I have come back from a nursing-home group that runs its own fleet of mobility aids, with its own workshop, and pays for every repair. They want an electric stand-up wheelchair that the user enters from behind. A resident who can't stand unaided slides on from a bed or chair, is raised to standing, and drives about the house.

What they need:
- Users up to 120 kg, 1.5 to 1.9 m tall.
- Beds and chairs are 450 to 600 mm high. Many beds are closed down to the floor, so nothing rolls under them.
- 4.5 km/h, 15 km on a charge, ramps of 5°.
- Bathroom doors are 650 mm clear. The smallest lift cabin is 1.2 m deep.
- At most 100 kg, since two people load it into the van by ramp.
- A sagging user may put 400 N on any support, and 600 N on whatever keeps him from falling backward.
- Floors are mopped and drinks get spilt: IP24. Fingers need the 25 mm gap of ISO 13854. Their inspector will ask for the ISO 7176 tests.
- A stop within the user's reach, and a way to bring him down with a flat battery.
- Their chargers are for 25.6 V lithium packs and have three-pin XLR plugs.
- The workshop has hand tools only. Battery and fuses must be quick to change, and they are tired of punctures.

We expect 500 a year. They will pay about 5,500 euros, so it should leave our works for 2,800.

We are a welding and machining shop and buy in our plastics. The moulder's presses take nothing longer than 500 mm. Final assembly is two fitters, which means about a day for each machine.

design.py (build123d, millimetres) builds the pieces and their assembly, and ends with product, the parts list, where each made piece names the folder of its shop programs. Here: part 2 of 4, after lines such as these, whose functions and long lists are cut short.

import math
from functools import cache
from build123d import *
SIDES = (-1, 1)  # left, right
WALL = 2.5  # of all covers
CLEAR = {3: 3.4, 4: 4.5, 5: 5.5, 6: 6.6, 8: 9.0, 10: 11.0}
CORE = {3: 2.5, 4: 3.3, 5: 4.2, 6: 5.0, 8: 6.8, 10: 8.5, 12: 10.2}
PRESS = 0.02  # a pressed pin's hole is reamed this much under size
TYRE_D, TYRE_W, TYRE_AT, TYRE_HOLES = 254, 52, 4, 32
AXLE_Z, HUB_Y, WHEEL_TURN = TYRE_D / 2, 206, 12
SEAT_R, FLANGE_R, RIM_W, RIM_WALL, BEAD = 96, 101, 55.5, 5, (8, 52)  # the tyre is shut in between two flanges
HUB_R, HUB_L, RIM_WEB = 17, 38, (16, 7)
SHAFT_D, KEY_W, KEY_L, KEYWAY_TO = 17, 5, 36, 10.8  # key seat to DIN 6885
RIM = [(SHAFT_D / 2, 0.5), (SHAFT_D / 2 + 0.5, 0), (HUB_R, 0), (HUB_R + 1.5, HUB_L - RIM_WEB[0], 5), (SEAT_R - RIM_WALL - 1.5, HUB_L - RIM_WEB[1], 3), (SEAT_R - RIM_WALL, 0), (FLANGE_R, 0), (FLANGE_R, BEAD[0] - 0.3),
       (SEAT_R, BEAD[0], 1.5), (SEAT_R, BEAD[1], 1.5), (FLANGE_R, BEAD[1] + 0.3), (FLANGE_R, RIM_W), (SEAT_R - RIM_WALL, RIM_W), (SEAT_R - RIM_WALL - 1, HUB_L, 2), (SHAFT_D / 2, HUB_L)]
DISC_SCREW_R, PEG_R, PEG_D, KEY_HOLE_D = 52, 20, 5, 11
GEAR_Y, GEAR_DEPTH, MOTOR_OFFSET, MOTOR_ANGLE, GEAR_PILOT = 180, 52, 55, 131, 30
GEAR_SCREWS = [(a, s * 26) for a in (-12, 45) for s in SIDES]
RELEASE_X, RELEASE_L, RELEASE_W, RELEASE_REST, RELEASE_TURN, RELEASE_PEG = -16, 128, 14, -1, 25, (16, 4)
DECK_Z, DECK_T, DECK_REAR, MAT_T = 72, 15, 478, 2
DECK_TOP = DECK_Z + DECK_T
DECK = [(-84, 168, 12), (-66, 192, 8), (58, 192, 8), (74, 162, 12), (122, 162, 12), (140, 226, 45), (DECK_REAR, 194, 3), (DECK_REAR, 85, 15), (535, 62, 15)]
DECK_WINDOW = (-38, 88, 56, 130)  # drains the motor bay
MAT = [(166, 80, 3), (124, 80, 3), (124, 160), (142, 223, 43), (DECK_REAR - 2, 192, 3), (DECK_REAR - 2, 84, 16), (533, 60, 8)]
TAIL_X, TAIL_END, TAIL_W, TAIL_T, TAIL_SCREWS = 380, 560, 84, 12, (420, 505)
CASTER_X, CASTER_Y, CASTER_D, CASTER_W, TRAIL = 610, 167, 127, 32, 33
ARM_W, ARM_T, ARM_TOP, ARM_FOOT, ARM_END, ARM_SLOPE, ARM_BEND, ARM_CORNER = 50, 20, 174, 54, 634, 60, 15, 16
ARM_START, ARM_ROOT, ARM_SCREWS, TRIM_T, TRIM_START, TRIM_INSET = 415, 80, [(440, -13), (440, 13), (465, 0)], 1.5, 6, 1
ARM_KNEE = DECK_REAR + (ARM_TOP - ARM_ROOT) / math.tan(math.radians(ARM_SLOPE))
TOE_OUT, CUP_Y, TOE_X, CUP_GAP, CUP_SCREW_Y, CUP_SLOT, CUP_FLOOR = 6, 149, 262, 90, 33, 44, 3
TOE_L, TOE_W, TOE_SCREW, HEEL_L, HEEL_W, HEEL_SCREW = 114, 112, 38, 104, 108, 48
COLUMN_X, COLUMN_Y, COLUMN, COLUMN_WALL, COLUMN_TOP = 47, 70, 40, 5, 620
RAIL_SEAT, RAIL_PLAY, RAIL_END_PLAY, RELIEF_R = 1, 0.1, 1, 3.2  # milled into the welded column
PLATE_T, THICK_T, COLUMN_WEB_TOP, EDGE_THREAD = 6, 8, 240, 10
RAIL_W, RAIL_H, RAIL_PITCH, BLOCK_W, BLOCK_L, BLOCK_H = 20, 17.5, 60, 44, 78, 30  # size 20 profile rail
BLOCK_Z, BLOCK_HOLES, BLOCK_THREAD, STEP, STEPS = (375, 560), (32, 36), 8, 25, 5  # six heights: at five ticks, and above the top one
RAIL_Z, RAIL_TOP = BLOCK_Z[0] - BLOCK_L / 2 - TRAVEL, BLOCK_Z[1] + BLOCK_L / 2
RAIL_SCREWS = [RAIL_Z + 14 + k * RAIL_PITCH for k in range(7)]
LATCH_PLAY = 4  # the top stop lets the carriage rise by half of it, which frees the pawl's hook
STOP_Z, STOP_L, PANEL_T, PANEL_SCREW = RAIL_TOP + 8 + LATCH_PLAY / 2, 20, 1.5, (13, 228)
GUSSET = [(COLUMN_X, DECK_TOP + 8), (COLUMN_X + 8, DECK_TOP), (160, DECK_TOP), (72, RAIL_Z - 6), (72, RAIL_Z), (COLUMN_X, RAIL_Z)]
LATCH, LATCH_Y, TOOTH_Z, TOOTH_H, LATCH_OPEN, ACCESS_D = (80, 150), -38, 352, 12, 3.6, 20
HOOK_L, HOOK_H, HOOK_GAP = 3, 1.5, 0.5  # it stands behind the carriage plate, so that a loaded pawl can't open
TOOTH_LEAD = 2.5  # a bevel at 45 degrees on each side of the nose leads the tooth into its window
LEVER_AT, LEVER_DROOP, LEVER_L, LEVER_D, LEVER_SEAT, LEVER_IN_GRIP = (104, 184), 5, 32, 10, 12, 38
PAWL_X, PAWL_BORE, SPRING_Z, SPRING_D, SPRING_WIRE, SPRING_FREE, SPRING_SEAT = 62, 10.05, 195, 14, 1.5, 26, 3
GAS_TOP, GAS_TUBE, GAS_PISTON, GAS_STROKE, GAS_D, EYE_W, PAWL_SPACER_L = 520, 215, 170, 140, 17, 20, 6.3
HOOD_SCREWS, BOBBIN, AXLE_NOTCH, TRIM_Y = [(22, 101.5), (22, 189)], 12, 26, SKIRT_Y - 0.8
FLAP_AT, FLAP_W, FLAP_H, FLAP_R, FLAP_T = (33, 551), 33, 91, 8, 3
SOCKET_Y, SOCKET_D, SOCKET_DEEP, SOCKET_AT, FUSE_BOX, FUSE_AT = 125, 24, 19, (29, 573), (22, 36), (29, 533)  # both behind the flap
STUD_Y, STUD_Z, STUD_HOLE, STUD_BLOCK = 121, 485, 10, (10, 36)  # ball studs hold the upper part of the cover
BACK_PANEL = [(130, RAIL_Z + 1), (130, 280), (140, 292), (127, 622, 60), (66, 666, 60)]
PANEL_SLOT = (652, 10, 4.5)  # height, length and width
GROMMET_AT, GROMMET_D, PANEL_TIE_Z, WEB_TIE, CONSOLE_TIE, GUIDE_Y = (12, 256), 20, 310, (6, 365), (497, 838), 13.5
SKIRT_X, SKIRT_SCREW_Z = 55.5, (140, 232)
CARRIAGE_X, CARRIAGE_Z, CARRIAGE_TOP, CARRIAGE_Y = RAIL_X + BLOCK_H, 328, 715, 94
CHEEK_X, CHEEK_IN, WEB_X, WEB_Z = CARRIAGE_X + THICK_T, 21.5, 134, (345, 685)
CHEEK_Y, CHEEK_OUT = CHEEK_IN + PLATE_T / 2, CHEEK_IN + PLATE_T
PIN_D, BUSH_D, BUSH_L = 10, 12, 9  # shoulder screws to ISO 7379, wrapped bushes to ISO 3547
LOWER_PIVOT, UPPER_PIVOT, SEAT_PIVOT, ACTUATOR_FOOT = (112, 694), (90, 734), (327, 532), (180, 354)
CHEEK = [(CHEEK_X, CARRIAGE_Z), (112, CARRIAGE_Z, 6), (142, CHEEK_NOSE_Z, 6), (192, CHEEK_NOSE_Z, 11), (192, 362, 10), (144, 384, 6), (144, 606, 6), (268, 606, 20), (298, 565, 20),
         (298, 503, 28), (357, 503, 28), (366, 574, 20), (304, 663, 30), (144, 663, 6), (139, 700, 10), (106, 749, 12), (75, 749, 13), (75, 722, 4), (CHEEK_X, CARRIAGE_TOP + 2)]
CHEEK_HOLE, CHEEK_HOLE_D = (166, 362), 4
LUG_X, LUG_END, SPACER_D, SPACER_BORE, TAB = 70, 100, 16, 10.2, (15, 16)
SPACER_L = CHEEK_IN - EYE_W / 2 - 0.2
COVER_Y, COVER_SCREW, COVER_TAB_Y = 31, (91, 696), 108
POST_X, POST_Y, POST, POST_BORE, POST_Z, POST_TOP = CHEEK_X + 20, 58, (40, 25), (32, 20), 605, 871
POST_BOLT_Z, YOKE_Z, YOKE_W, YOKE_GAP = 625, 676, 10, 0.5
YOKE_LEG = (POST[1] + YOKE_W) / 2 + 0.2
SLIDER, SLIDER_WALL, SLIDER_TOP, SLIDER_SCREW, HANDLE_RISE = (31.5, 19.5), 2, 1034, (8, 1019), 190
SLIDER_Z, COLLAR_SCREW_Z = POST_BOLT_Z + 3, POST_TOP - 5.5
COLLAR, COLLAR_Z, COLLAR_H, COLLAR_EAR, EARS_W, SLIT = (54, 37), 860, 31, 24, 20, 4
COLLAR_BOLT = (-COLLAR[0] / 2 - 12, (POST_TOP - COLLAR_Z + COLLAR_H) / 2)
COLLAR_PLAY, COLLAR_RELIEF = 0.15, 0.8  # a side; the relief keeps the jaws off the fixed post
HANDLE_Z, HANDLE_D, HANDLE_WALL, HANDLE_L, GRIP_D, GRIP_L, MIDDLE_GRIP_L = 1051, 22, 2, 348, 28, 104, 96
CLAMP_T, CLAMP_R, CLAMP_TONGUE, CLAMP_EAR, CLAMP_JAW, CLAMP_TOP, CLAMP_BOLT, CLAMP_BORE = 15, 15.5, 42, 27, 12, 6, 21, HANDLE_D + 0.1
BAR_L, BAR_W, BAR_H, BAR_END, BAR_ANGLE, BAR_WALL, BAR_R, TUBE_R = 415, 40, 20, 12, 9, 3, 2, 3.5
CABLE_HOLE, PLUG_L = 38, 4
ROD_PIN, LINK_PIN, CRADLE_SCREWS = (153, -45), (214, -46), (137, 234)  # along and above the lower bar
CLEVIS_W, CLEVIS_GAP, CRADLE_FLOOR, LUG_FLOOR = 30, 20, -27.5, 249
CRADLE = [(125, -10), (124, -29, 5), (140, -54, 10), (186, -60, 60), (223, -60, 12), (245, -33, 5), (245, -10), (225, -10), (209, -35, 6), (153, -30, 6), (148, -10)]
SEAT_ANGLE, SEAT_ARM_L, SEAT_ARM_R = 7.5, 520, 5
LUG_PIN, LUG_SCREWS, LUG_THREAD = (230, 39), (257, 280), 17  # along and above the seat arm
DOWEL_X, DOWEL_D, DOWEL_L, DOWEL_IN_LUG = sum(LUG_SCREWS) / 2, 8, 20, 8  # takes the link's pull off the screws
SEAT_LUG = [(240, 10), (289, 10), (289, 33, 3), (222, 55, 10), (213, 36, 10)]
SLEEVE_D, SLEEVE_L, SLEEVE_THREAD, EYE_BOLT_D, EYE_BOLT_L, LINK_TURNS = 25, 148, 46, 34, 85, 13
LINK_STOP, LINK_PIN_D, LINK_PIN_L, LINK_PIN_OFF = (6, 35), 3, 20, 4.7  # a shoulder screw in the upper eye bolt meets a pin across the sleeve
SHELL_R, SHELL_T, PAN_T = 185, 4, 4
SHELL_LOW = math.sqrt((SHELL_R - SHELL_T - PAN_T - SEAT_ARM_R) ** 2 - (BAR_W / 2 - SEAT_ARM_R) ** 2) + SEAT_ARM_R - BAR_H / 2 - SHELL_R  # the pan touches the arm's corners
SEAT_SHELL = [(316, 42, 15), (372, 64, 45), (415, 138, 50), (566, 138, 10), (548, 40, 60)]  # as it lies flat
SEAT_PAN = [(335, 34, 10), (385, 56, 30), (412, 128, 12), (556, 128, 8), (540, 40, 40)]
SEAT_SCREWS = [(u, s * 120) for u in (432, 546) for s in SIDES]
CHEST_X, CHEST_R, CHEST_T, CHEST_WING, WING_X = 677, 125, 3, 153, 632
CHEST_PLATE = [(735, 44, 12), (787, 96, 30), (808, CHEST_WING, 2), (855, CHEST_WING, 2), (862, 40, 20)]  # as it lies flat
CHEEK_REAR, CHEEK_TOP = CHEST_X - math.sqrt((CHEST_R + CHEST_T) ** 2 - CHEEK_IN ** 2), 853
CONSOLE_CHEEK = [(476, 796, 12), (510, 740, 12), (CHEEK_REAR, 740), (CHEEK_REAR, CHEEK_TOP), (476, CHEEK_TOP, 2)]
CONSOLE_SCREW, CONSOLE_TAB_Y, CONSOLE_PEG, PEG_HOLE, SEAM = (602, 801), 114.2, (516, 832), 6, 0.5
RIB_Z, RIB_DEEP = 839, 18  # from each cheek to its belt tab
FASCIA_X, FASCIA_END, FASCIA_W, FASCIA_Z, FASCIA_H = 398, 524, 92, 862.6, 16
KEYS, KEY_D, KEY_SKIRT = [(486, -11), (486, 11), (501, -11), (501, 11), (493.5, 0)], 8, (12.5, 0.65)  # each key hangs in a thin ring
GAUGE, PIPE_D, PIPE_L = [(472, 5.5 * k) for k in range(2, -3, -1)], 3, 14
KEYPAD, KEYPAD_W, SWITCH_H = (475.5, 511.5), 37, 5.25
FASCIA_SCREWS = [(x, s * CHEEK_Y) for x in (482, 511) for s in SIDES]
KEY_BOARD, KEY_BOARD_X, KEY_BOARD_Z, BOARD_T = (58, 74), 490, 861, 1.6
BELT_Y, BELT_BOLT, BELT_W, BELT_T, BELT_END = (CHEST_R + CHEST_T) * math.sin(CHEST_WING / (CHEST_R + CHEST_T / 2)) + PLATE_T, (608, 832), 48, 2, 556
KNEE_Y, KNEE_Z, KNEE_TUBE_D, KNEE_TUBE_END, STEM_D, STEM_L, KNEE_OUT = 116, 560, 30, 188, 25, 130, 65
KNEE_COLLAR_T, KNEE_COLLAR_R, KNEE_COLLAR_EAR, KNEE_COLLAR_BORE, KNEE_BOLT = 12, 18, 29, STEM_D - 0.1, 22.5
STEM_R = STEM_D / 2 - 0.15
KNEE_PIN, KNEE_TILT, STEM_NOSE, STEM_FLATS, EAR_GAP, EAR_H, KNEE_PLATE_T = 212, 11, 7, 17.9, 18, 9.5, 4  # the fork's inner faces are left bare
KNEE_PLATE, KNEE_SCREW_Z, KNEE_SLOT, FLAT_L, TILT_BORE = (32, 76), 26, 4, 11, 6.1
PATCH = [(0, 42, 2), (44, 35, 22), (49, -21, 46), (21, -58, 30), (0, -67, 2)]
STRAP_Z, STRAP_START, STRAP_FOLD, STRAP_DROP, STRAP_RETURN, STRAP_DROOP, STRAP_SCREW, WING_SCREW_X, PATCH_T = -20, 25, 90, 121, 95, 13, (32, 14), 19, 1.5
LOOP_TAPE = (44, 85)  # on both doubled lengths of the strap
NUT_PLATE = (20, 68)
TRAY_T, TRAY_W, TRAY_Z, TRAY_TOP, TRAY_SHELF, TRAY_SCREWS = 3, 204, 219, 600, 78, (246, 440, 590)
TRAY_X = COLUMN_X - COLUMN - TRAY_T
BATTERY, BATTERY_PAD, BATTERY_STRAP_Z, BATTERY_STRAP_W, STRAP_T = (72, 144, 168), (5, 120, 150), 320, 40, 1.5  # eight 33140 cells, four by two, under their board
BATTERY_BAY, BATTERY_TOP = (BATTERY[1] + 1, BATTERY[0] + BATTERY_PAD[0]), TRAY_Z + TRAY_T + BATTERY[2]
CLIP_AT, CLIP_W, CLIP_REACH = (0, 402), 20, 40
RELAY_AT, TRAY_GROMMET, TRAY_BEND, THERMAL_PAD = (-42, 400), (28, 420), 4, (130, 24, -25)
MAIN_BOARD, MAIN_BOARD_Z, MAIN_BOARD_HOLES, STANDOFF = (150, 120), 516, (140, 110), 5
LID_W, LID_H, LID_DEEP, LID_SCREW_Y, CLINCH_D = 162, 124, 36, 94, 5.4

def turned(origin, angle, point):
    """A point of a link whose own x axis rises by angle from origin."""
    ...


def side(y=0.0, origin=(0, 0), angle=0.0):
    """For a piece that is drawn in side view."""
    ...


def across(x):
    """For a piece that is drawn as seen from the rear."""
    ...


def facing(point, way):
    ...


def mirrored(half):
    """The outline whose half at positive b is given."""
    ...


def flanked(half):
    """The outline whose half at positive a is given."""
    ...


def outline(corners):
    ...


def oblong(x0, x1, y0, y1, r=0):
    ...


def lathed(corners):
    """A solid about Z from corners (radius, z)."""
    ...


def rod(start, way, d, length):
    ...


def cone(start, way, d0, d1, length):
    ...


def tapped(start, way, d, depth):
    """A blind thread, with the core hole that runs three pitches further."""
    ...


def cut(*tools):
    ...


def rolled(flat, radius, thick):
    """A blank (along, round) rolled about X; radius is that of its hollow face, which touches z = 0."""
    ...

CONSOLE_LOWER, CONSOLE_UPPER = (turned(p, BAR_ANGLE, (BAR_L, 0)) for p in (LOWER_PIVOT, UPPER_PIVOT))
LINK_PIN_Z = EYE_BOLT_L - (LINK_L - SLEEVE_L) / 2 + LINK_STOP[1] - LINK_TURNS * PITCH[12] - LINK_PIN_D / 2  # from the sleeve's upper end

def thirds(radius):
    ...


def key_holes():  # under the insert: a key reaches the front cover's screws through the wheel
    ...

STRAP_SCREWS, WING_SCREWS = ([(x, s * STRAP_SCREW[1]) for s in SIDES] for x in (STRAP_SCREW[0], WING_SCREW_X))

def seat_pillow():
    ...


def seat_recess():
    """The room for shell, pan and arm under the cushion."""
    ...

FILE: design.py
def make_seat_cushion():
    with BuildPart() as cushion:
        add(seat_pillow())
        cut(seat_recess())
    return cushion.part


def seat_screw_place(u, round_it, radius):
    turn = round_it / (SHELL_R - SHELL_T / 2)
    way = Vector(0, math.sin(turn), -math.cos(turn))
    return Vector(u, 0, SHELL_LOW + SHELL_R) + way * radius, way


def make_seat_shell():
    with BuildPart() as shell:
        with Locations((0, 0, SHELL_LOW + SHELL_T)):
            add(rolled(outline(mirrored(SEAT_SHELL)), SHELL_R - SHELL_T, SHELL_T))
        for point, way in (seat_screw_place(*p, SHELL_R) for p in SEAT_SCREWS):
            cut(rod(point + way, -way, CLEAR[4], 7), cone(point + way, -way, 11, CLEAR[4], 3.25))
    return shell.part


def make_seat_pan():
    with BuildPart() as pan:
        with Locations((0, 0, SHELL_LOW + SHELL_T + PAN_T)):
            add(rolled(outline(mirrored(SEAT_PAN)), SHELL_R - SHELL_T - PAN_T, PAN_T))
        for point, way in (seat_screw_place(*p, SHELL_R) for p in SEAT_SCREWS):
            cut(rod(point, -way, 4, 10))
    return pan.part


def make_calf_strap():
    """Leaves its wing, folds inward and hangs, with its end doubled twice; x runs along the wing, y down it, z out of it."""
    half, t = BELT_W / 2, BELT_T
    left, right = STRAP_FOLD - half, STRAP_FOLD + half
    top, low, turn = (left, -half), (right, half), STRAP_DROP - STRAP_RETURN
    with BuildPart() as strap:
        with BuildSketch():
            add(outline([(STRAP_START, -half), top, low, (STRAP_START, half)]))
            holes(STRAP_SCREWS, CLEAR[4])
        extrude(amount=t)
        with BuildSketch(Plane.XY.offset(-3 * t)):
            add(outline([top, low, (right, STRAP_DROP), (left, STRAP_DROP)]))
        extrude(amount=t)
        with BuildSketch(Plane.XY.offset(-6 * t), Plane.XY.offset(-9 * t)):
            add(oblong(left, right, turn, STRAP_DROP))
        extrude(amount=t)
        for start, way in (((*top, -t), Vector(BELT_W, BELT_W)), ((right, STRAP_DROP, -4 * t), Vector(-BELT_W, 0)), ((left, turn, -7 * t), Vector(BELT_W, 0))):
            with BuildSketch(Plane(start, x_dir=(0, 0, 1), z_dir=way)):
                Circle(2 * t)
                Circle(t, mode=Mode.SUBTRACT)
                split(bisect_by=Plane.XZ, keep=Keep.BOTTOM)
            extrude(amount=way.length)
    return strap.part


def make_loop_tape():
    with BuildPart() as tape:
        with BuildSketch():
            RectangleRounded(*LOOP_TAPE, 3)
        extrude(amount=PATCH_T)
    return tape.part


def make_nut_plate():
    with BuildPart() as plate:
        with BuildSketch():
            RectangleRounded(*NUT_PLATE, 5)
            holes([(0, s * KNEE_SCREW_Z) for s in SIDES], 5)
        extrude(amount=PLATE_T)
    return plate.part


def make_patch():
    with BuildPart() as patch:
        with BuildSketch():
            add(outline(PATCH))
        extrude(amount=PATCH_T)
    return patch.part


# Base frame

CUP_TURNS = [Pos(TOE_X, s * CUP_Y, DECK_TOP + MAT_T) * Rot(0, 0, -s * TOE_OUT) for s in SIDES]
TOE_PLACES, HEEL_PLACES = [p * Rot(0, 0, 180) for p in CUP_TURNS], [p * Pos(CUP_GAP, 0) for p in CUP_TURNS]
CUP_SCREWS = [tuple((p * Pos(x, s * CUP_SCREW_Y)).position)[:2] for places, x in ((TOE_PLACES, TOE_SCREW), (HEEL_PLACES, HEEL_SCREW)) for p in places for s in SIDES]
DECK_TAPS = [(x, s * CASTER_Y + y) for s in SIDES for x, y in ARM_SCREWS]
MOTOR_SCREWS = [turned((0, AXLE_Z), MOTOR_ANGLE, p) for p in GEAR_SCREWS]
WINDOW_Z = [TOOTH_Z + k * STEP for k in range(STEPS + 1)]
BLOCK_SCREWS = [(s * COLUMN_Y + a * BLOCK_HOLES[0] / 2, z + b * BLOCK_HOLES[1] / 2) for s in SIDES for z in BLOCK_Z for a in SIDES for b in SIDES]
YOKE_SCREWS = [(s * POST_Y + a * YOKE_LEG, YOKE_Z) for s in SIDES for a in SIDES]


def holes(places, d):
    """Round holes in the sketch that is open."""
    add([Pos(*p) * Face(Wire.make_circle(d / 2)) for p in places], mode=Mode.SUBTRACT)


def make_deck():
    with BuildPart() as deck:
        with BuildSketch():
            add(outline(mirrored(DECK)))
            with Locations(*((DECK_WINDOW[0], s * DECK_WINDOW[1]) for s in SIDES)):
                RectangleRounded(*DECK_WINDOW[2:], 12, mode=Mode.SUBTRACT)
            holes(CUP_SCREWS, CLEAR[5])
            holes(DECK_TAPS, 8)
            holes([(x, 0) for x in TAIL_SCREWS], CLEAR[8])
        extrude(amount=DECK_T)
    return deck.part


def tail_outline(grow=0.0):
    half = TAIL_W / 2 + grow
    return outline(mirrored([(TAIL_X - grow, half, 32 + grow), (TAIL_END + grow, half, 14 + grow)]))


def make_mat():
    with BuildPart() as mat:
        with BuildSketch():
            add(outline(mirrored(MAT)))
            add(tail_outline(0.5), mode=Mode.SUBTRACT)
            holes(CUP_SCREWS, 6)
        extrude(amount=MAT_T)
    return mat.part


def make_tail_step():
    with BuildPart() as step:
        with BuildSketch():
            add(tail_outline())
            holes([(x, 0) for x in TAIL_SCREWS], 8)
        extrude(amount=TAIL_T)
    return step.part


def make_tail_tread():
    with BuildPart() as tread:
        with BuildSketch():
            add(tail_outline(-1))
        extrude(amount=MAT_T)
    return tread.part


def arm_outline():
    under, slope = ARM_KNEE + ARM_T * math.tan(math.radians(ARM_SLOPE / 2)), math.tan(math.radians(ARM_SLOPE))
    return outline([(ARM_START, DECK_Z), (DECK_REAR, DECK_Z), (DECK_REAR, ARM_ROOT), (ARM_KNEE, ARM_TOP, ARM_BEND), (ARM_END, ARM_TOP), (ARM_END, ARM_TOP - ARM_T), (under, ARM_TOP - ARM_T, 6),
                    (under - (ARM_TOP - ARM_T - ARM_FOOT) / slope, ARM_FOOT, 14), (428, ARM_FOOT, 3), (423, ARM_FOOT + 8), (ARM_START, ARM_FOOT + 8)])


def arm_plan(inset=0.0):
    return outline(mirrored([(400, ARM_W / 2 - inset), (ARM_END - inset, ARM_W / 2 - inset, ARM_CORNER - inset)]))


def make_caster_arm():
    with BuildPart() as arm:
        with BuildSketch(Plane.XZ):
            add(arm_outline())
        extrude(amount=ARM_W / 2, both=True)
        fillet(arm.edges().filter_by(Axis.Z).group_by(Axis.X)[-1], ARM_CORNER)
        cut(rod((CASTER_X, 0, ARM_TOP), (0, 0, -1), 12, ARM_T))
        with Locations(Plane.XY.offset(ARM_FOOT).rotated((180, 0, 0))), Locations(*ARM_SCREWS):
            CounterSinkHole(CLEAR[8] / 2, 9, DECK_Z - ARM_FOOT + 1, 90)
    return arm.part


def make_arm_trim():
    foot = turned((DECK_REAR, ARM_ROOT), ARM_SLOPE, (TRIM_START, 0))
    knee = ARM_KNEE - TRIM_T * math.tan(math.radians(ARM_SLOPE / 2))
    with BuildPart() as trim:
        with BuildSketch(Plane.XZ):
            add(outline([foot, (ARM_KNEE, ARM_TOP, ARM_BEND), (ARM_END, ARM_TOP), (ARM_END, ARM_TOP + TRIM_T), (knee, ARM_TOP + TRIM_T, ARM_BEND + TRIM_T), turned(foot, ARM_SLOPE, (0, TRIM_T))]))
        extrude(amount=ARM_W / 2, both=True)
        extrude(arm_plan(TRIM_INSET), ARM_TOP + 5, mode=Mode.INTERSECT)
    return trim.part


def make_motor_plate():
    with BuildPart() as plate:
        with BuildSketch():
            add(outline([(-62, DECK_TOP), (SKIRT_X, DECK_TOP), (SKIRT_X, 242, 2), (30, 242, 8), (-62, 150, 6)]))
            SlotCenterPoint(turned((0, AXLE_Z), MOTOR_ANGLE, (50, 0)), (0, AXLE_Z), GEAR_PILOT + 0.4, mode=Mode.SUBTRACT)
            holes(MOTOR_SCREWS, CLEAR[6])
            holes(HOOD_SCREWS, 4)
        extrude(amount=PLATE_T / 2, both=True)
        cut(*(tapped((SKIRT_X, z, 0), (-1, 0, 0), 4, EDGE_THREAD) for z in SKIRT_SCREW_Z))
    return plate.part


def upright_holes():
    """Side, height and thread."""
    return [*((1, z, 5) for z in RAIL_SCREWS), (1, STOP_Z, 5), *((-1, z, 5) for z in TRAY_SCREWS)]


def rail_seat():
    """Seen from the rear; its corners are relieved for the rail's."""
    half = (RAIL_W + RAIL_PLAY) / 2
    with BuildSketch() as seat:
        add(oblong(-half, half, RAIL_Z, RAIL_TOP + RAIL_END_PLAY))
        with Locations(*((s * (half - RELIEF_R), z) for s in SIDES for z in (RAIL_Z, RAIL_TOP + RAIL_END_PLAY))):
            Circle(RELIEF_R)
    return seat.face()


def make_upright():
    with BuildPart() as tube:
        with BuildSketch(Plane.XY.offset(DECK_TOP)):
            RectangleRounded(COLUMN, COLUMN, COLUMN_WALL + 1)
            RectangleRounded(COLUMN - 2 * COLUMN_WALL, COLUMN - 2 * COLUMN_WALL, 1, mode=Mode.SUBTRACT)
        extrude(amount=COLUMN_TOP - DECK_TOP)
        extrude(across(COLUMN / 2) * rail_seat(), -RAIL_SEAT, mode=Mode.SUBTRACT)
        cut(*(rod((0, 0, z), (s, 0, 0), d, COLUMN) for s, z, d in upright_holes()))
    return tube.part


def make_column_head():
    with BuildPart() as head:
        with BuildSketch():
            RectangleRounded(COLUMN - 5, 2 * COLUMN_Y + COLUMN - 5, 4)
        extrude(amount=PLATE_T)
    return head.part


def make_column_web():
    half = COLUMN_Y - COLUMN / 2
    with BuildPart() as web:
        with BuildSketch():
            add(outline(flanked([(half - 8, DECK_TOP), (half, DECK_TOP + 8), (half, COLUMN_WEB_TOP)])))
            holes([(s * PANEL_SCREW[0], PANEL_SCREW[1]) for s in SIDES], 4)
        extrude(amount=THICK_T)
        cut(rod((LATCH_Y, SPRING_Z, THICK_T), (0, 0, -1), SPRING_D + 0.5, SPRING_SEAT))
    return web.part


def make_gusset(hole=PIN_D):
    with BuildPart() as gusset:
        with BuildSketch():
            add(outline(GUSSET))
            holes([LATCH], hole)
        extrude(amount=PLATE_T / 2, both=True)
    return gusset.part


def make_outer_gusset():  # the latch pin goes in through it
    return make_gusset(ACCESS_D)


SOCKET_TAB = (FLAP_AT[1] - 43, FLAP_AT[1] + 41, 11)  # bottom, top and front edge


def tab_openings():
    """For the charging socket and the fuse holder, in side view."""
    return [Pos(*SOCKET_AT) * Face(Wire.make_circle(SOCKET_D / 2)), Pos(*FUSE_AT) * Face.make_rect(*FUSE_BOX)]


def back_panel_face():
    with BuildSketch() as sketch:
        add(outline(flanked(BACK_PANEL)))
        add([oblong(s * COLUMN_Y - RAIL_W / 2 - 0.5, s * COLUMN_Y + RAIL_W / 2 + 0.5, RAIL_Z - 5, RAIL_TOP + 0.3, 0.4) for s in SIDES], mode=Mode.SUBTRACT)
        add(oblong(-160, 2 * PANEL_T - SOCKET_Y + 2, SOCKET_TAB[0] - 2, SOCKET_TAB[1] + 2, 0.8), mode=Mode.SUBTRACT)
        add(oblong(2 * PANEL_T - SOCKET_Y, 10 - SOCKET_Y, *SOCKET_TAB[:2]))
        holes([(s * COLUMN_Y, STOP_Z) for s in SIDES], CLEAR[5])
        holes([(s * PANEL_SCREW[0], PANEL_SCREW[1]) for s in SIDES], CLEAR[4])
        holes([GROMMET_AT], GROMMET_D)
        holes([(GROMMET_AT[0], PANEL_TIE_Z)], CLEAR[6])
        holes([(s * STUD_Y, STUD_Z) for s in SIDES], STUD_HOLE)
        with Locations((0, PANEL_SLOT[0])):
            SlotOverall(*PANEL_SLOT[1:], rotation=90, mode=Mode.SUBTRACT)
    return sketch.face()


def make_back_panel():
    y, x = -SOCKET_Y, COLUMN_X + PANEL_T
    with BuildPart() as panel:
        extrude(across(COLUMN_X) * back_panel_face(), PANEL_T)
        with BuildSketch(Plane.XY.offset(SOCKET_TAB[0])):  # the tab behind the charging flap
            add(outline([(x, y + 2 * PANEL_T), (x, y, 2 * PANEL_T), (SOCKET_TAB[2], y), (SOCKET_TAB[2], y + PANEL_T), (COLUMN_X, y + PANEL_T, PANEL_T), (COLUMN_X, y + 2 * PANEL_T)]))
        extrude(amount=SOCKET_TAB[1] - SOCKET_TAB[0])
        extrude([side(y) * opening for opening in tab_openings()], -PANEL_T, mode=Mode.SUBTRACT)
    return panel.part


def make_rim():
    with BuildPart() as rim:
        add(lathed(RIM))
        with BuildSketch():
            add(oblong(0, KEYWAY_TO, -KEY_W / 2, KEY_W / 2))
        extrude(amount=HUB_L, mode=Mode.SUBTRACT)
        cut(*(rod((*p, HUB_L), (0, 0, -1), 4, RIM_WEB[0]) for p in thirds(DISC_SCREW_R)))
        cut(*(rod((*p, HUB_L), (0, 0, -1), KEY_HOLE_D, HUB_L) for p in key_holes()))
    return rim.part


def on_lever(along, up):
    return turned(LEVER_AT, -LEVER_DROOP, (along, up))


def make_pawl(bevelled=True):
    (x, z), r = LATCH, LEVER_D / 2
    seat = [on_lever(0, -r - 6), on_lever(0, -r), on_lever(-LEVER_SEAT, -r), on_lever(-LEVER_SEAT, r + 2)]  # the lever is welded into it
    hook = [(CHEEK_X + HOOK_L, TOOTH_Z - TOOTH_H, 2), (CHEEK_X + HOOK_L, TOOTH_Z + HOOK_H, 1), (CHEEK_X + HOOK_GAP, TOOTH_Z + HOOK_H), (CHEEK_X + HOOK_GAP, TOOTH_Z)]
    with BuildPart() as pawl:
        with BuildSketch():
            add(outline([(PAWL_X, z - 15, 13), (x + 15, z - 15, 13), (x + 15, seat[0][1] - 8, 5), *seat, (CARRIAGE_X - 2, LEVER_AT[1] + 10, 6), (CARRIAGE_X - 2, TOOTH_Z - TOOTH_H, 1),
                         *hook, (CARRIAGE_X, TOOTH_Z), (CARRIAGE_X, TOOTH_Z + 6, 1), (PAWL_X, TOOTH_Z + 6, 2),
                         (PAWL_X, SPRING_Z + 3), (PAWL_X - 5, SPRING_Z + 3, 1), (PAWL_X - 5, SPRING_Z - 3, 1), (PAWL_X, SPRING_Z - 3)]))
            holes([LATCH], PAWL_BORE)
        extrude(amount=THICK_T / 2, both=True)
        if bevelled:
            nose, flank = CHEEK_X + HOOK_L, THICK_T / 2
            with BuildSketch(Plane.XZ.offset(-TOOTH_Z)):
                add(outline([(nose, flank - TOOTH_LEAD), (nose, flank), (nose - TOOTH_LEAD, flank)]))
                mirror(about=Plane.XZ)
            extrude(amount=2 * TOOTH_H, both=True, mode=Mode.SUBTRACT)
    return pawl.part


def make_latch_lever():
    with BuildPart() as lever:
        with BuildSketch(Plane.XY.offset(-LEVER_SEAT)):
            Circle(LEVER_D / 2)
        extrude(amount=LEVER_SEAT + LEVER_L + LEVER_IN_GRIP)
    return lever.part


def make_latch_spring():
    with BuildPart() as spring:
        with BuildSketch():
            Circle(SPRING_D / 2)
            Circle(SPRING_D / 2 - SPRING_WIRE, mode=Mode.SUBTRACT)
        extrude(amount=PAWL_X - COLUMN_X + SPRING_SEAT)
    return spring.part


def make_pawl_spacer():
    return make_spacer(PAWL_SPACER_L)


def make_top_stop():
    return make_spacer(STOP_L, CLEAR[5])


def make_spacer(length=SPACER_L, bore=SPACER_BORE):
    with BuildPart() as spacer:
        with BuildSketch():
            Circle(SPACER_D / 2)
            Circle(bore / 2, mode=Mode.SUBTRACT)
        extrude(amount=length)
    return spacer.part


# Carriage

def make_carriage_plate():
    ear, tab = KNEE_Y + KNEE_TUBE_D / 2 + 5, COVER_TAB_Y + 4
    with BuildPart() as plate:
        with BuildSketch():
            add(outline(flanked([(CHEEK_IN, GAS_TOP + 45, 16), (CHEEK_IN, CARRIAGE_Z), (CARRIAGE_Y, CARRIAGE_Z, 5), (CARRIAGE_Y, KNEE_Z - 20, 4), (ear, KNEE_Z - 20, 18), (ear, KNEE_Z + 20, 18),
                                 (CARRIAGE_Y, KNEE_Z + 20, 4), (CARRIAGE_Y, COVER_SCREW[1] - 14, 4), (tab, COVER_SCREW[1] - 14, 4), (tab, CARRIAGE_TOP, 8)])))
            with Locations(*((LATCH_Y, z - (TOOTH_H + LATCH_PLAY) / 2) for z in WINDOW_Z)):
                RectangleRounded(THICK_T + 4, TOOTH_H + LATCH_PLAY, 0.8, mode=Mode.SUBTRACT)
            holes([*BLOCK_SCREWS, *YOKE_SCREWS], CLEAR[5])
            holes([(s * POST_Y, POST_BOLT_Z) for s in SIDES], 6)
            holes([(s * KNEE_Y, KNEE_Z) for s in SIDES], 10)
        extrude(amount=THICK_T)
    return plate.part


CHEEK_PINS = [LOWER_PIVOT, UPPER_PIVOT, SEAT_PIVOT, ACTUATOR_FOOT]

def make_cheek():
    with BuildPart() as cheek:
        with BuildSketch():
            add(outline(CHEEK))
            holes(CHEEK_PINS, PIN_D)
            holes([CHEEK_HOLE], CHEEK_HOLE_D)
        extrude(amount=PLATE_T / 2, both=True)
    return cheek.part


def make_carriage_web():
    with BuildPart() as web:
        with BuildSketch():
            add(oblong(-CHEEK_IN, CHEEK_IN, *WEB_Z))
            add(oblong(-15, 15, GAS_TOP, GAS_TOP + 45, 6), mode=Mode.SUBTRACT)
            holes([WEB_TIE], CLEAR[6])
        extrude(amount=PLATE_T)
    return web.part


def make_spring_lug():
    with BuildPart() as lug:
        with BuildSketch():
            add(oblong(LUG_X, LUG_END, -CHEEK_IN, CHEEK_IN))
            SlotCenterPoint((LUG_X, 0), (LATCH[0], 0), CLEAR[6], mode=Mode.SUBTRACT)
        extrude(amount=THICK_T)
    return lug.part


def make_tab():
    with BuildPart() as tab:
        with BuildSketch():
            add(outline(mirrored([(-7, TAB[1] / 2), (TAB[0] - 7, TAB[1] / 2, 3)])))
            holes([(0, 0)], 4)
        extrude(amount=PLATE_T / 2, both=True)
    return tab.part


def tube(d, wall, length):
    with BuildPart() as piece:
        with BuildSketch():
            Circle(d / 2)
            Circle(d / 2 - wall, mode=Mode.SUBTRACT)
        extrude(amount=length)
    return piece.part


def make_knee_tube():
    return tube(KNEE_TUBE_D, (KNEE_TUBE_D - STEM_D) / 2, KNEE_TUBE_END - CHEEK_X)


def knee_collar_section():
    return (Circle(KNEE_COLLAR_R) + oblong(-EARS_W / 2, EARS_W / 2, -KNEE_COLLAR_EAR, 0, 2)).face()


def make_knee_collar():
    section_ = knee_collar_section()
    with BuildPart() as collar:
        with BuildSketch():
            add(section_)
            Circle(KNEE_COLLAR_BORE / 2, mode=Mode.SUBTRACT)
            add(oblong(-SLIT / 2, SLIT / 2, -40, 0), mode=Mode.SUBTRACT)
        extrude(amount=KNEE_COLLAR_T / 2, both=True)
        cut(rod((0, -KNEE_BOLT, 0), (1, 0, 0), CLEAR[5], EARS_W), rod((0, -KNEE_BOLT, 0), (-1, 0, 0), 5, EARS_W))
    return collar.part


def make_knee_stem():
    """x runs rearward from the tilt pin."""
    with BuildPart() as stem:
        with BuildSketch(Plane.YZ.offset(STEM_NOSE)):
            Circle(STEM_R)
        extrude(amount=-STEM_L)
        chamfer(stem.edges().sort_by(Axis.X)[0], 1)
        with Locations(*((0, s * (STEM_FLATS / 2 + 5), 0) for s in SIDES)):
            Box(2 * FLAT_L, 10, STEM_D, mode=Mode.SUBTRACT)
        cut(rod((0, -STEM_D / 2, 0), (0, 1, 0), TILT_BORE, STEM_D))
    return stem.part


def make_knee_ear():
    with BuildPart() as ear:
        with BuildSketch():
            add(outline(mirrored([(-8, 8, 7), (EAR_H, 12)])))
            holes([(0, 0)], TILT_BORE)
        extrude(amount=KNEE_PLATE_T / 2, both=True)
    return ear.part


def make_knee_plate():  # crossed slots set the pad's height and width
    with BuildPart() as plate:
        with BuildSketch():
            RectangleRounded(*KNEE_PLATE, 6)
            Circle(4, mode=Mode.SUBTRACT)  # clears the shell's sprue
            with Locations(*((0, s * KNEE_SCREW_Z) for s in SIDES)):
                SlotCenterToCenter(3 * KNEE_SLOT, CLEAR[5], mode=Mode.SUBTRACT)
                SlotCenterToCenter(2 * KNEE_SLOT, CLEAR[5], rotation=90, mode=Mode.SUBTRACT)
        extrude(amount=KNEE_PLATE_T)
    return plate.part


# Handle

def post_section():
    return oblong(-POST[0] / 2, POST[0] / 2, -POST[1] / 2, POST[1] / 2, 3).cut(oblong(-POST_BORE[0] / 2, POST_BORE[0] / 2, -POST_BORE[1] / 2, POST_BORE[1] / 2, 1))


def make_post():
    with BuildPart() as post:
        with BuildSketch(Plane.XY.offset(POST_Z)):
            add(post_section())
        extrude(amount=POST_TOP - POST_Z)
        cut(rod((-POST[0], 0, POST_BOLT_Z), (1, 0, 0), TILT_BORE, 2 * POST[0]), rod((0, 0, COLLAR_SCREW_Z), (1, 0, 0), 4.2, POST[0]))
    return post.part


def make_post_yoke():  # draws the post against the carriage plate
    front, back, inner, outer = YOKE_GAP - POST[0] / 2, POST[0] / 2, YOKE_LEG - YOKE_W / 2, YOKE_LEG + YOKE_W / 2
    with BuildPart() as yoke:
        with BuildSketch():
            add(outline([(back + YOKE_W, outer, 8), (front, outer), (front, inner), (back, inner, 2), (back, -inner, 2), (front, -inner), (front, -outer), (back + YOKE_W, -outer, 8)]))
        extrude(amount=YOKE_W / 2, both=True)
        cut(*(tapped((front, s * YOKE_LEG, 0), (1, 0, 0), 5, EDGE_THREAD) for s in SIDES))
    return yoke.part


def slider_section():
    a, b = SLIDER[0] / 2, SLIDER[1] / 2
    return oblong(-a, a, -b, b, 2.6).cut(oblong(SLIDER_WALL - a, a - SLIDER_WALL, SLIDER_WALL - b, b - SLIDER_WALL, 0.5))


def stop_slot():
    """The collar's screw runs in it, so that the handle can't be pulled out; seen from the rear."""
    return Pos(0, COLLAR_SCREW_Z - HANDLE_RISE / 2 + 0.75) * SlotCenterToCenter(HANDLE_RISE + 1, CLEAR[4], rotation=90).face()


def make_handle_post():
    slot = stop_slot()
    with BuildPart() as post:
        with BuildSketch(Plane.XY.offset(SLIDER_Z)):
            add(slider_section())
        extrude(amount=SLIDER_TOP - SLIDER_Z)
        cut(*(rod((s * SLIDER_SCREW[0], -20, SLIDER_SCREW[1]), (0, 1, 0), CLEAR[4], 40) for s in SIDES))
        extrude(across(0) * slot, SLIDER[0], mode=Mode.SUBTRACT)
    return post.part


def collar_section():
    a, b, c, d = COLLAR[0] / 2, COLLAR[1] / 2, SLIDER[0] / 2 + 0.25, SLIDER[1] / 2 + COLLAR_PLAY
    half = [(a, b, 5), (-a, b, 4), (-a, EARS_W / 2, 4.4), (-a - COLLAR_EAR, EARS_W / 2, 2)]
    return outline(mirrored(half)).cut(oblong(-c, c, -d, d, 2.7))


def collar_socket():
    """It fits the post at the rear, and widens toward the slit."""
    a, b = POST[0] / 2 + COLLAR_PLAY, POST[1] / 2 + COLLAR_PLAY
    return outline(mirrored([(a, b, 3), (-a, b + COLLAR_RELIEF, 3)]))


def make_post_collar():  # the left one: its cam lever lies on the inner side
    with BuildPart() as collar:
        with BuildSketch():
            add(collar_section())
        extrude(amount=COLLAR_H)
        with BuildSketch():
            add(collar_socket())
        extrude(amount=POST_TOP - COLLAR_Z, mode=Mode.SUBTRACT)
        with Locations((-SLIDER[0] / 2 + 1, 0, 0)):
            Box(50, SLIT, COLLAR_H, align=(Align.MAX, Align.CENTER, Align.MIN), mode=Mode.SUBTRACT)
        bolt = (COLLAR_BOLT[0], 0, COLLAR_BOLT[1])
        cut(rod(bolt, (0, 1, 0), CLEAR[5], EARS_W), rod(bolt, (0, -1, 0), 5, EARS_W), rod((0, 0, COLLAR_SCREW_Z - COLLAR_Z), (1, 0, 0), 4, COLLAR[0]))
    return collar.part


def make_right_post_collar():
    return mirror(make_post_collar(), Plane.XZ)


def clamp_section():
    """In side view, about the handlebar's axis; the tongue goes into the handle post."""
    tongue, r = SLIDER[0] / 2 - SLIDER_WALL - 0.25, CLAMP_R
    return outline([(-tongue, -CLAMP_TONGUE, 3), (tongue, -CLAMP_TONGUE, 3), (tongue, -CLAMP_JAW, 3.5), (CLAMP_EAR, -CLAMP_JAW, 2), (CLAMP_EAR, CLAMP_TOP, 2), (r - 0.8, CLAMP_TOP, 3.5),
                    (9.5, r, 12), (-r, r, r), (-r, -5, 10), (-tongue, -CLAMP_JAW, 10)])


def make_bar_clamp():
    with BuildPart() as clamp:
        with BuildSketch():
            add(clamp_section())
            Circle(CLAMP_BORE / 2, mode=Mode.SUBTRACT)
            add(oblong(0, 40, -SLIT, 0), mode=Mode.SUBTRACT)
            holes([(s * SLIDER_SCREW[0], SLIDER_SCREW[1] - HANDLE_Z) for s in SIDES], CLEAR[4])
        extrude(amount=CLAMP_T / 2, both=True)
        cut(rod((CLAMP_BOLT, -2, 0), (0, 1, 0), CLEAR[5], 20), rod((CLAMP_BOLT, -2, 0), (0, -1, 0), 5, CLAMP_JAW))
    return clamp.part


def make_handlebar():
    return tube(HANDLE_D, HANDLE_WALL, HANDLE_L)


# Lift: x runs along each link from its pivot

def beam(length, wall, r, pivots):
    with BuildPart() as piece:
        with BuildSketch(Plane.YZ.offset(-BAR_END)):
            RectangleRounded(BAR_W, BAR_H, r)
            if wall:
                RectangleRounded(BAR_W - 2 * wall, BAR_H - 2 * wall, r - wall, mode=Mode.SUBTRACT)
        extrude(amount=length + BAR_END)
        cut(*(rod((x, -BAR_W, 0), (0, 1, 0), BUSH_D, 2 * BAR_W) for x in pivots))
    return piece.part


def make_lower_bar():
    with BuildPart() as bar:
        add(beam(BAR_L + BAR_END, 0, BAR_R, (0, BAR_L)))
        with Locations(*((x, 0, BAR_H / 2) for x in CRADLE_SCREWS)):
            CounterSinkHole(CLEAR[8] / 2, 9, BAR_H + 1, 90)
    return bar.part


def make_upper_bar():  # hollow, for the console's cable
    with BuildPart() as bar:
        add(beam(BAR_L + BAR_END, BAR_WALL, TUBE_R, (0, BAR_L)))
        cut(rod((CABLE_HOLE, 0, 0), (0, 0, -1), GROMMET_D, BAR_H), rod((BAR_L - CABLE_HOLE, 0, 0), (0, 0, 1), GROMMET_D, BAR_H))
    return bar.part


def make_seat_arm():  # solid bar
    with BuildPart() as arm:
        add(beam(SEAT_ARM_L, 0, SEAT_ARM_R, (0,)))
        cut(*(rod((x, 0, -BAR_H), (0, 0, 1), d, 2 * BAR_H) for places, d in ((LUG_SCREWS, CLEAR[6]), ([DOWEL_X], DOWEL_D - PRESS)) for x in places))
    return arm.part


def make_cradle():
    with BuildPart() as cradle:
        with BuildSketch(Plane.XZ):
            add(outline(CRADLE))
            holes([ROD_PIN, LINK_PIN], PIN_D)
        extrude(amount=CLEVIS_W / 2, both=True)
        with Locations((ROD_PIN[0], 0, CRADLE_FLOOR)):
            Box(300, CLEVIS_GAP, 50, align=(Align.CENTER, Align.CENTER, Align.MAX), mode=Mode.SUBTRACT)
        cut(*(rod((x, 0, 0), (0, 0, -1), 8, -CRADLE_FLOOR + 1) for x in CRADLE_SCREWS))
    return cradle.part


def make_seat_lug():
    with BuildPart() as lug:
        with BuildSketch(Plane.XZ):
            add(outline(SEAT_LUG))
            holes([LUG_PIN], PIN_D)
        extrude(amount=CLEVIS_W / 2, both=True)
        with Locations((LUG_FLOOR, 0, LUG_PIN[1])):
            Box(60, CLEVIS_GAP, 80, align=(Align.MAX, Align.CENTER, Align.CENTER), mode=Mode.SUBTRACT)
        cut(*(tapped((x, 0, BAR_H / 2), (0, 0, 1), 6, LUG_THREAD) for x in LUG_SCREWS))
        r, deep = DOWEL_D / 2, DOWEL_IN_LUG + 2
        cut(Pos(DOWEL_X, 0, BAR_H / 2) * lathed([(0, 0), (r, 0), (r, deep - 0.5), (r - 0.1, deep), (0, deep + 0.6 * (r - 0.1))]))
    return lug.part


def make_link_sleeve():
    r, core = SLEEVE_D / 2, CORE[12] / 2
    with BuildPart() as sleeve:
        add(lathed([(6, 0), (r - 1, 0), (r, 1), (r, SLEEVE_L - 1), (r - 1, SLEEVE_L), (6, SLEEVE_L), (6, SLEEVE_L - SLEEVE_THREAD), (core, SLEEVE_L - SLEEVE_THREAD), (core, SLEEVE_THREAD), (6, SLEEVE_THREAD)]))
        cut(rod((-r, LINK_PIN_OFF, LINK_PIN_Z), (1, 0, 0), LINK_PIN_D - PRESS, SLEEVE_D))
    return sleeve.part


# Console frame

def make_console_cheek():
    with BuildPart() as cheek:
        with BuildSketch():
            add(outline(CONSOLE_CHEEK))
            holes([CONSOLE_LOWER, CONSOLE_UPPER], PIN_D)
            holes([CONSOLE_PEG], PEG_HOLE)
            holes([CONSOLE_TIE], CLEAR[6])
        extrude(amount=PLATE_T / 2, both=True)
        cut(*(tapped((x, CHEEK_TOP, 0), (0, -1, 0), 3, EDGE_THREAD) for x, y in FASCIA_SCREWS if y > 0))
    return cheek.part


def make_chest_plate():
    with BuildPart() as plate:
        add(rolled(outline(mirrored(CHEST_PLATE)), CHEST_R, CHEST_T))
    return plate.part


def make_chest_rib():
    """In plan, about the chest plate's axis."""
    with BuildPart() as rib:
        with BuildSketch():
            Circle(CHEST_R + CHEST_T + RIB_DEEP)
            Circle(CHEST_R + CHEST_T, mode=Mode.SUBTRACT)
            add(oblong(-200, WING_X - CHEST_X - 3, CHEEK_OUT, BELT_Y - PLATE_T), mode=Mode.INTERSECT)
        extrude(amount=PLATE_T / 2, both=True)
    return rib.part


def make_belt_tab():
    with BuildPart() as tab:
        with BuildSketch():
            add(outline(mirrored([(-11, 16, 8), (WING_X - 0.5 - BELT_BOLT[0], 21)])))
            holes([(0, 0)], 6)
        extrude(amount=PLATE_T / 2, both=True)
    return tab.part


def make_belt_guide():
    with BuildPart() as guide:
        with BuildSketch():
            add(outline(mirrored([(11, 32, 4), (-2, 32, 1), (-2, BELT_W / 2 + 1), (BELT_T + 2, BELT_W / 2 + 1, 1)])))
        extrude(amount=3)
    return guide.part


def make_keypad():
    """Five keys on a web; z = 0 is the top of the board."""
    web, top = FASCIA_H - WALL, FASCIA_H + 1.5
    with BuildPart() as pad:
        with BuildSketch(Plane.XY.offset(web)):
            add(oblong(*KEYPAD, -KEYPAD_W / 2, KEYPAD_W / 2, 2))
        extrude(amount=-1.5)
        cut(*(rod((*p, web), (0, 0, -1), KEY_SKIRT[0], 1.5 - KEY_SKIRT[1]) for p in KEYS))
        add([cone((*p, web - 1.5), (0, 0, 1), KEY_D, KEY_D - 0.4, top - web + 1.5) for p in KEYS])
        add([cone((*p, web - 1.5), (0, 0, -1), 4.4, 4, web - 1.5 - SWITCH_H) for p in KEYS])
        add([cone((x, s * 15.5, web - 1.5), (0, 0, -1), 4, 3.4, web - 1.5) for x in (KEYPAD[0] + 2.5, KEYPAD[1] - 2.5) for s in SIDES])
    return pad.part


def circuit_board(size, screws):
    with BuildPart() as board:
        with BuildSketch():
            RectangleRounded(*size, 3)
            holes(screws, 3.2)
        extrude(amount=BOARD_T)
    return board.part


KEY_BOARD_SCREWS = [(x - KEY_BOARD_X, y) for x, y in FASCIA_SCREWS]
MAIN_BOARD_SCREWS = [(a * MAIN_BOARD_HOLES[0] / 2, b * MAIN_BOARD_HOLES[1] / 2) for a in SIDES for b in SIDES]


def make_console_board():
    return circuit_board(KEY_BOARD, KEY_BOARD_SCREWS)


# Equipment bay

def make_controller_board():
    return circuit_board(MAIN_BOARD, MAIN_BOARD_SCREWS)


CLINCH_NUTS = [*((s * LID_SCREW_Y, z) for z in (BATTERY_STRAP_Z, MAIN_BOARD_Z) for s in SIDES), RELAY_AT, CLIP_AT]


def tray_holes():
    """Across, up and diameter."""
    return [*((s * COLUMN_Y, z, CLEAR[5]) for s in SIDES for z in TRAY_SCREWS), *((*p, CLINCH_D) for p in CLINCH_NUTS),
            *((y, MAIN_BOARD_Z + z, 4.2) for y, z in MAIN_BOARD_SCREWS), (*TRAY_GROMMET, GROMMET_D)]


def make_tray():
    x, z, r = TRAY_X + TRAY_T, TRAY_Z, TRAY_BEND
    with BuildPart() as tray:
        with BuildSketch(Plane.XZ):
            add(outline([(x, TRAY_TOP), (TRAY_X, TRAY_TOP), (TRAY_X, z + TRAY_T, r), (TRAY_X - TRAY_SHELF, z + TRAY_T), (TRAY_X - TRAY_SHELF, z), (x, z, r + TRAY_T)]))
        extrude(amount=TRAY_W / 2, both=True)
        cut(*(rod((x, y, z), (-1, 0, 0), d, TRAY_T) for y, z, d in tray_holes()))
    return tray.part


def hat(width, deep, height):
    """A strap with two feet; x runs across, z out from the plate."""
    a, t, foot = width / 2, STRAP_T, TRAY_W / 2
    with BuildPart() as strap:
        with BuildSketch(Plane.XZ):
            outer = [(foot, 0), (foot, t), (a + t, t, t), (a + t, deep + t, 2 * t)]
            inner = [(a, deep, t), (a, 0, 2 * t)]
            add(outline([*outer, *((-p[0], *p[1:]) for p in outer[::-1]), *((-p[0], *p[1:]) for p in inner[::-1]), *inner]))
        extrude(amount=height / 2, both=True)
        cut(*(rod((s * LID_SCREW_Y, 0, 0), (0, 0, 1), CLEAR[4], t) for s in SIDES))
    return strap.part


def make_battery_strap():
    return hat(*BATTERY_BAY, BATTERY_STRAP_W)


def make_battery_clip():
    """Holds the battery down; its screw is at the origin."""
    t, low = STRAP_T, BATTERY_TOP - CLIP_AT[1]
    with BuildPart() as clip:
        with BuildSketch(Plane.YZ):
            add(outline([(7, 0), (7, t), (low + t, t, t), (low + t, CLIP_REACH), (low, CLIP_REACH), (low, 0, 2 * t)]))
        extrude(amount=CLIP_W / 2, both=True)
        cut(rod((0, 0, 0), (0, 0, 1), CLEAR[4], t))
    return clip.part


def make_controller_lid():
    return hat(LID_W, LID_DEEP, LID_H)


def make_thermal_pad():
    with BuildPart() as pad:
        with BuildSketch():
            RectangleRounded(*THERMAL_PAD[:2], 3)
        extrude(amount=STANDOFF)
    return pad.part


# Standard parts and bought units, modelled simply

def hexagon(across_flats, z, height):
    r = across_flats / math.sqrt(3)
    return Solid.extrude(Pos(0, 0, z) * outline([turned((0, 0), k * 60, (r, 0)) for k in range(6)]), (0, 0, height))


def shank(d, length):
    return [(0, -length), (0.38 * d, -length), (d / 2, 0.12 * d - length)]


@cache
def make_screw(kind, d, length):
    cap, button = {5: 4.25, 6: 5, 10: 8}.get(d, 0), {3: 2.85, 4: 3.8, 5: 4.75, 6: 5.25, 8: 7}.get(d, 0)
    head = {"ISO4762": [(d / 2, 0), (cap, 0), (cap, 0.9 * d), (cap - 0.08 * d, d), (0, d)],
            "ISO7380": [(d / 2, 0), (button, 0), (button, 0.08 * d), (0.8 * button, 0.35 * d), (0.4 * button, 0.55 * d), (0, 0.55 * d)],
            "ISO10642": [(d / 2, -0.62 * d), (1.12 * d, 0), (0, 0)],
            "TAPPING": [(d / 2, 0), (0.95 * d, 0), (0.95 * d, 0.45 * d), (0.65 * d, 0.8 * d), (0, 0.8 * d)]}[kind]
    with BuildPart() as screw:
        add(lathed([*shank(d, length), *head]))
        cut(hexagon(0.6 * d, head[-1][1] - 0.4 * d, d))
    return screw.part


@cache
def make_nut(d):
    flats, high, ring_h = {4: (7, 3.2, 1.8), 5: (8, 4.7, 1.5), 6: (10, 5.2, 1.8), 8: (13, 6.8, 2.4), 12: (18, 10.8, 3.6)}[d]
    with BuildPart() as nut:
        add([hexagon(flats, 0, high), cone((0, 0, high), (0, 0, 1), 0.94 * flats, 0.8 * flats, ring_h)])
        cut(rod((0, 0, 0), (0, 0, 1), d, 2 * d))
    return nut.part


def make_clinch_nut():
    with BuildPart() as nut:
        add(lathed([(2, -0.9), (CLINCH_D / 2, -0.9), (CLINCH_D / 2, 0), (3.95, 0), (3.95, 2), (2, 2)]))
    return nut.part


def make_bobbin():
    with BuildPart() as bobbin:
        add(lathed([*shank(4, PLATE_T), (2, 0), (BOBBIN / 2, 0), (BOBBIN / 2, BOBBIN), (2, BOBBIN), (2, BOBBIN - 6.5), (0, BOBBIN - 6.5)]))
    return bobbin.part


def ring(bore, d, length):
    return tube(d, (d - bore) / 2, length)


@cache
def make_pin(length):  # shoulder screw 10 x M8, ISO 7379
    with BuildPart() as pin:
        add(lathed([*shank(8, length + 13), (4, -length), (PIN_D / 2 - 0.4, -length), (PIN_D / 2 - 0.02, 0.4 - length), (PIN_D / 2 - 0.02, 0), (8, 0), (8, 6), (7, 7), (0, 7)]))
        cut(hexagon(5, 3, 5))
    return pin.part


def make_link_stop():  # shoulder screw 6 x M5, ISO 7379
    d, length = LINK_STOP
    with BuildPart() as stop:
        add(lathed([*shank(5, length + 9.5), (2.5, -length), (d / 2, -length), (d / 2, 0), (5, 0), (5, 4), (4.5, 4.5), (0, 4.5)]))
        cut(hexagon(3, 2, 3))
    return stop.part


def make_dowel(d, length):
    with BuildPart() as dowel:
        Cylinder(d / 2, length, align=(Align.CENTER, Align.CENTER, Align.MIN))
        chamfer(dowel.edges().filter_by(GeomType.CIRCLE), d / 10)
    return dowel.part


def make_ball_stud():
    with BuildPart() as stud:
        add(lathed([*shank(4, 8), (2, 0), (4.5, 0), (4.5, 2.6), (2.8, 2.6), (2.8, 7.2), (3.8, 8.4, 1), (3.8, 10.5, 2), (1.5, 13), (0, 13)]))
    return stud.part


def make_light_pipe():  # bonded in, which seals it
    with BuildPart() as pipe:
        add(lathed([(0, -PIPE_L), (PIPE_D / 2 - 0.1, -PIPE_L), (PIPE_D / 2, -WALL), (PIPE_D / 2, 0), (2, 0), (1.6, 0.7), (0, 0.9)]))
    return pipe.part


def make_bush():
    with BuildPart() as bush:
        add(lathed([(PIN_D / 2 + 0.02, 1 - BUSH_L), (BUSH_D / 2 - 0.3, 1 - BUSH_L), (BUSH_D / 2 + 0.02, 1.6 - BUSH_L), (BUSH_D / 2 + 0.02, 0), (9, 0), (9, 1), (PIN_D / 2 + 0.02, 1)]))
    return bush.part


def make_tyre():
    a, b, r = TYRE_AT, TYRE_AT + TYRE_W, TYRE_D / 2
    middle, bore, lip = (a + b) / 2, 0.96 * SEAT_R, FLANGE_R + 0.5  # it is stretched onto the rim
    with BuildPart() as tyre:
        add(lathed([(bore, BEAD[0]), (lip, BEAD[0]), (lip + 0.5, a), (r - 6, a, 7), (r, middle - 9, 20), (r, middle - 5), (r - 2, middle - 4.5), (r - 2, middle - 2.5), (r, middle - 2),
                    (r, middle + 2), (r - 2, middle + 2.5), (r - 2, middle + 4.5), (r, middle + 5), (r, middle + 9, 20), (r - 6, b, 7), (lip + 0.5, b), (lip, BEAD[1]), (bore, BEAD[1])]))
        with BuildSketch(), PolarLocations(109, TYRE_HOLES):
            Circle(6.2)
        extrude(amount=b, mode=Mode.SUBTRACT)
        with BuildSketch(Plane.XY.offset(middle + 11)), PolarLocations(r - 3, TYRE_HOLES // 2):
            Rectangle(13, 1.6, rotation=35)
        extrude(amount=20, mode=Mode.SUBTRACT)
    return tyre.part


def make_gearmotor():
    reach, d = RELEASE_PEG
    clear = math.degrees(math.asin((RELEASE_W + d) / 2 / reach))
    pegs = [turned((RELEASE_X, 0), s * (angle - MOTOR_ANGLE), (reach, 0)) for s in SIDES for angle in (RELEASE_REST - clear, RELEASE_REST + RELEASE_TURN + clear)]
    with BuildPart() as case:
        with BuildSketch():  # gearbox
            add(outline(mirrored([(-35, 34, 33), (MOTOR_OFFSET + 42, 43.5, 40)])))
        extrude(amount=-GEAR_DEPTH)
        chamfer(case.edges().group_by(Axis.Z)[-1], 4)
        add(rod((0, 0, 0), (0, 0, 1), GEAR_PILOT, PLATE_T + 2))
        with Locations((MOTOR_OFFSET, 0, -GEAR_DEPTH)):  # can, brush ring, brake and encoder cap
            add(lathed([(0, 0), (39, 0), (39, -72), (40, -72), (40, -86), (36, -86), (36, -112, 3), (22, -112), (22, -121, 2), (0, -121)]))
        add([rod((*p, -GEAR_DEPTH), (0, 0, -1), d, 8) for p in pegs])  # they stop the freewheel lever, on either hand
        cut(rod((RELEASE_X, 0, -GEAR_DEPTH), (0, 0, 1), 8.1, 6), rod((RELEASE_X, 0, 6 - GEAR_DEPTH), (0, 0, 1), 12.2, 4.2))
        cut(rod((0, 0, -36), (0, 0, 1), 22.1, 50), rod((0, 0, -36), (0, 0, 1), 36.2, 12.2), *(rod((*p, 0), (0, 0, -1), 6, 14) for p in GEAR_SCREWS))
    return case.part


def make_drive_shaft():  # z as on the wheel
    back = GEAR_Y - HUB_Y - 35.9
    with BuildPart() as shaft:
        add(lathed([(0, back), (18, back), (18, back + 12), (11, back + 12), (11, 0), (SHAFT_D / 2 - 0.01, 0), (SHAFT_D / 2 - 0.01, HUB_L - 1.5), (SHAFT_D / 2 - 0.5, HUB_L - 1),
                    (6, HUB_L - 1), (6, HUB_L + 17), (5, HUB_L + 18), (0, HUB_L + 18)]))
        with Locations((KEYWAY_TO - 0.3, 0, 0.5)):  # key
            Box(5, KEY_W - 0.02, KEY_L, align=(Align.MAX, Align.CENTER, Align.MIN))
    return shaft.part


def make_release_lever():  # z = 0 is the back of the gearbox
    with BuildPart() as lever:
        with BuildSketch(Plane.XY.offset(-0.1)):
            Circle(10)
            add(outline(mirrored([(0, RELEASE_W / 2), (30, RELEASE_W / 2), (RELEASE_L, 5, 4)])))
        extrude(amount=-8)
        add(lathed([(0, -1), (4, -1), (4, 6.1), (6, 6.1), (6, 10.1), (0, 10.1)]))
    return lever.part


FORK_TOP = ARM_TOP - ARM_T - 7


def make_caster_stem():
    z = ARM_TOP - ARM_T
    with BuildPart() as stem:
        add(lathed([(0, z + 16), (5, z + 16), (6, z + 15), (6, z), (22, z), (28, z - 3, 3), (28, FORK_TOP + 0.1), (7, FORK_TOP + 0.1), (7, FORK_TOP - 11.1), (14, FORK_TOP - 11.1), (14, FORK_TOP - 14), (0, FORK_TOP - 14)]))
    return stem.part


def make_caster_fork():
    axle, half = CASTER_D / 2, CASTER_W / 2 + 2
    with BuildPart() as fork:
        with BuildSketch(Plane.XZ):
            add(outline([(-49, FORK_TOP - 7), (24, FORK_TOP - 7), (-TRAIL + 7, axle - 11, 9), (-TRAIL - 12, axle - 11, 9), (-47, FORK_TOP - 30)]))
        extrude(amount=half + 2.5, both=True)
        with Locations((0, 0, FORK_TOP - 11)):
            Box(120, 2 * half, 120, align=(Align.CENTER, Align.CENTER, Align.MAX), mode=Mode.SUBTRACT)
        add(lathed([(0, FORK_TOP - 8), (25, FORK_TOP - 8), (29, FORK_TOP - 4, 3), (27, FORK_TOP), (0, FORK_TOP)]))
        cut(rod((0, 0, FORK_TOP), (0, 0, -1), 14.1, 12))
        add(rod((-TRAIL, -half, axle), (0, 1, 0), 12, 2 * half))
        add([facing((-TRAIL, s * (half + 2.5), axle), (0, s, 0)) * hexagon(13, 0, 5.5) for s in SIDES])
    return fork.part


def make_caster_wheel():
    half, r = CASTER_W / 2, CASTER_D / 2 - 9
    face = [(6.05, half + 1.8), (14, half + 1.8), (16, half - 2), (41, half - 1), (41, half - 3), (42.5, half - 3), (42.5, half - 1), (r, half - 1)]
    with BuildPart() as wheel:
        add(lathed(mirrored(face)))
    return wheel.part


def make_caster_tyre():
    half, r = CASTER_W / 2, CASTER_D / 2
    with BuildPart() as tyre:
        add(lathed(mirrored([(r - 9, half), (r, half - 1, 8)])))
    return tyre.part


def make_rail():  # x = 0 is its seat
    half = RAIL_W / 2
    with BuildPart() as rail:
        with BuildSketch(Plane.XY.offset(RAIL_Z)):
            add(outline(mirrored([(0, half), (6, half), (8, half - 2), (11, half - 2), (13, half), (RAIL_H - 1, half), (RAIL_H, half - 1)])))
        extrude(amount=RAIL_TOP - RAIL_Z)
        with Locations(*(facing((RAIL_H, 0, z), (1, 0, 0)) for z in RAIL_SCREWS)):
            CounterBoreHole(3, 4.75, 8.5, RAIL_H + 1)
    return rail.part


BLOCK_TAPS = [(a * BLOCK_HOLES[0] / 2, b * BLOCK_HOLES[1] / 2) for a in SIDES for b in SIDES]


def make_block():
    half = RAIL_W / 2 + 0.05
    with BuildPart() as block:
        with BuildSketch():
            add(outline(mirrored([(BLOCK_H, BLOCK_W / 2, 1), (4.6, BLOCK_W / 2, 1), (4.6, half), (6.05, half), (8.05, half - 2), (10.95, half - 2), (12.95, half), (RAIL_H + 0.05, half)])))
        extrude(amount=BLOCK_L / 2, both=True)
        cut(*(rod((BLOCK_H, *p), (-1, 0, 0), 5, BLOCK_THREAD) for p in BLOCK_TAPS))
    return block.part


def eye(z, d, width):
    return rod((0, -width / 2, z), (0, 1, 0), d, width)
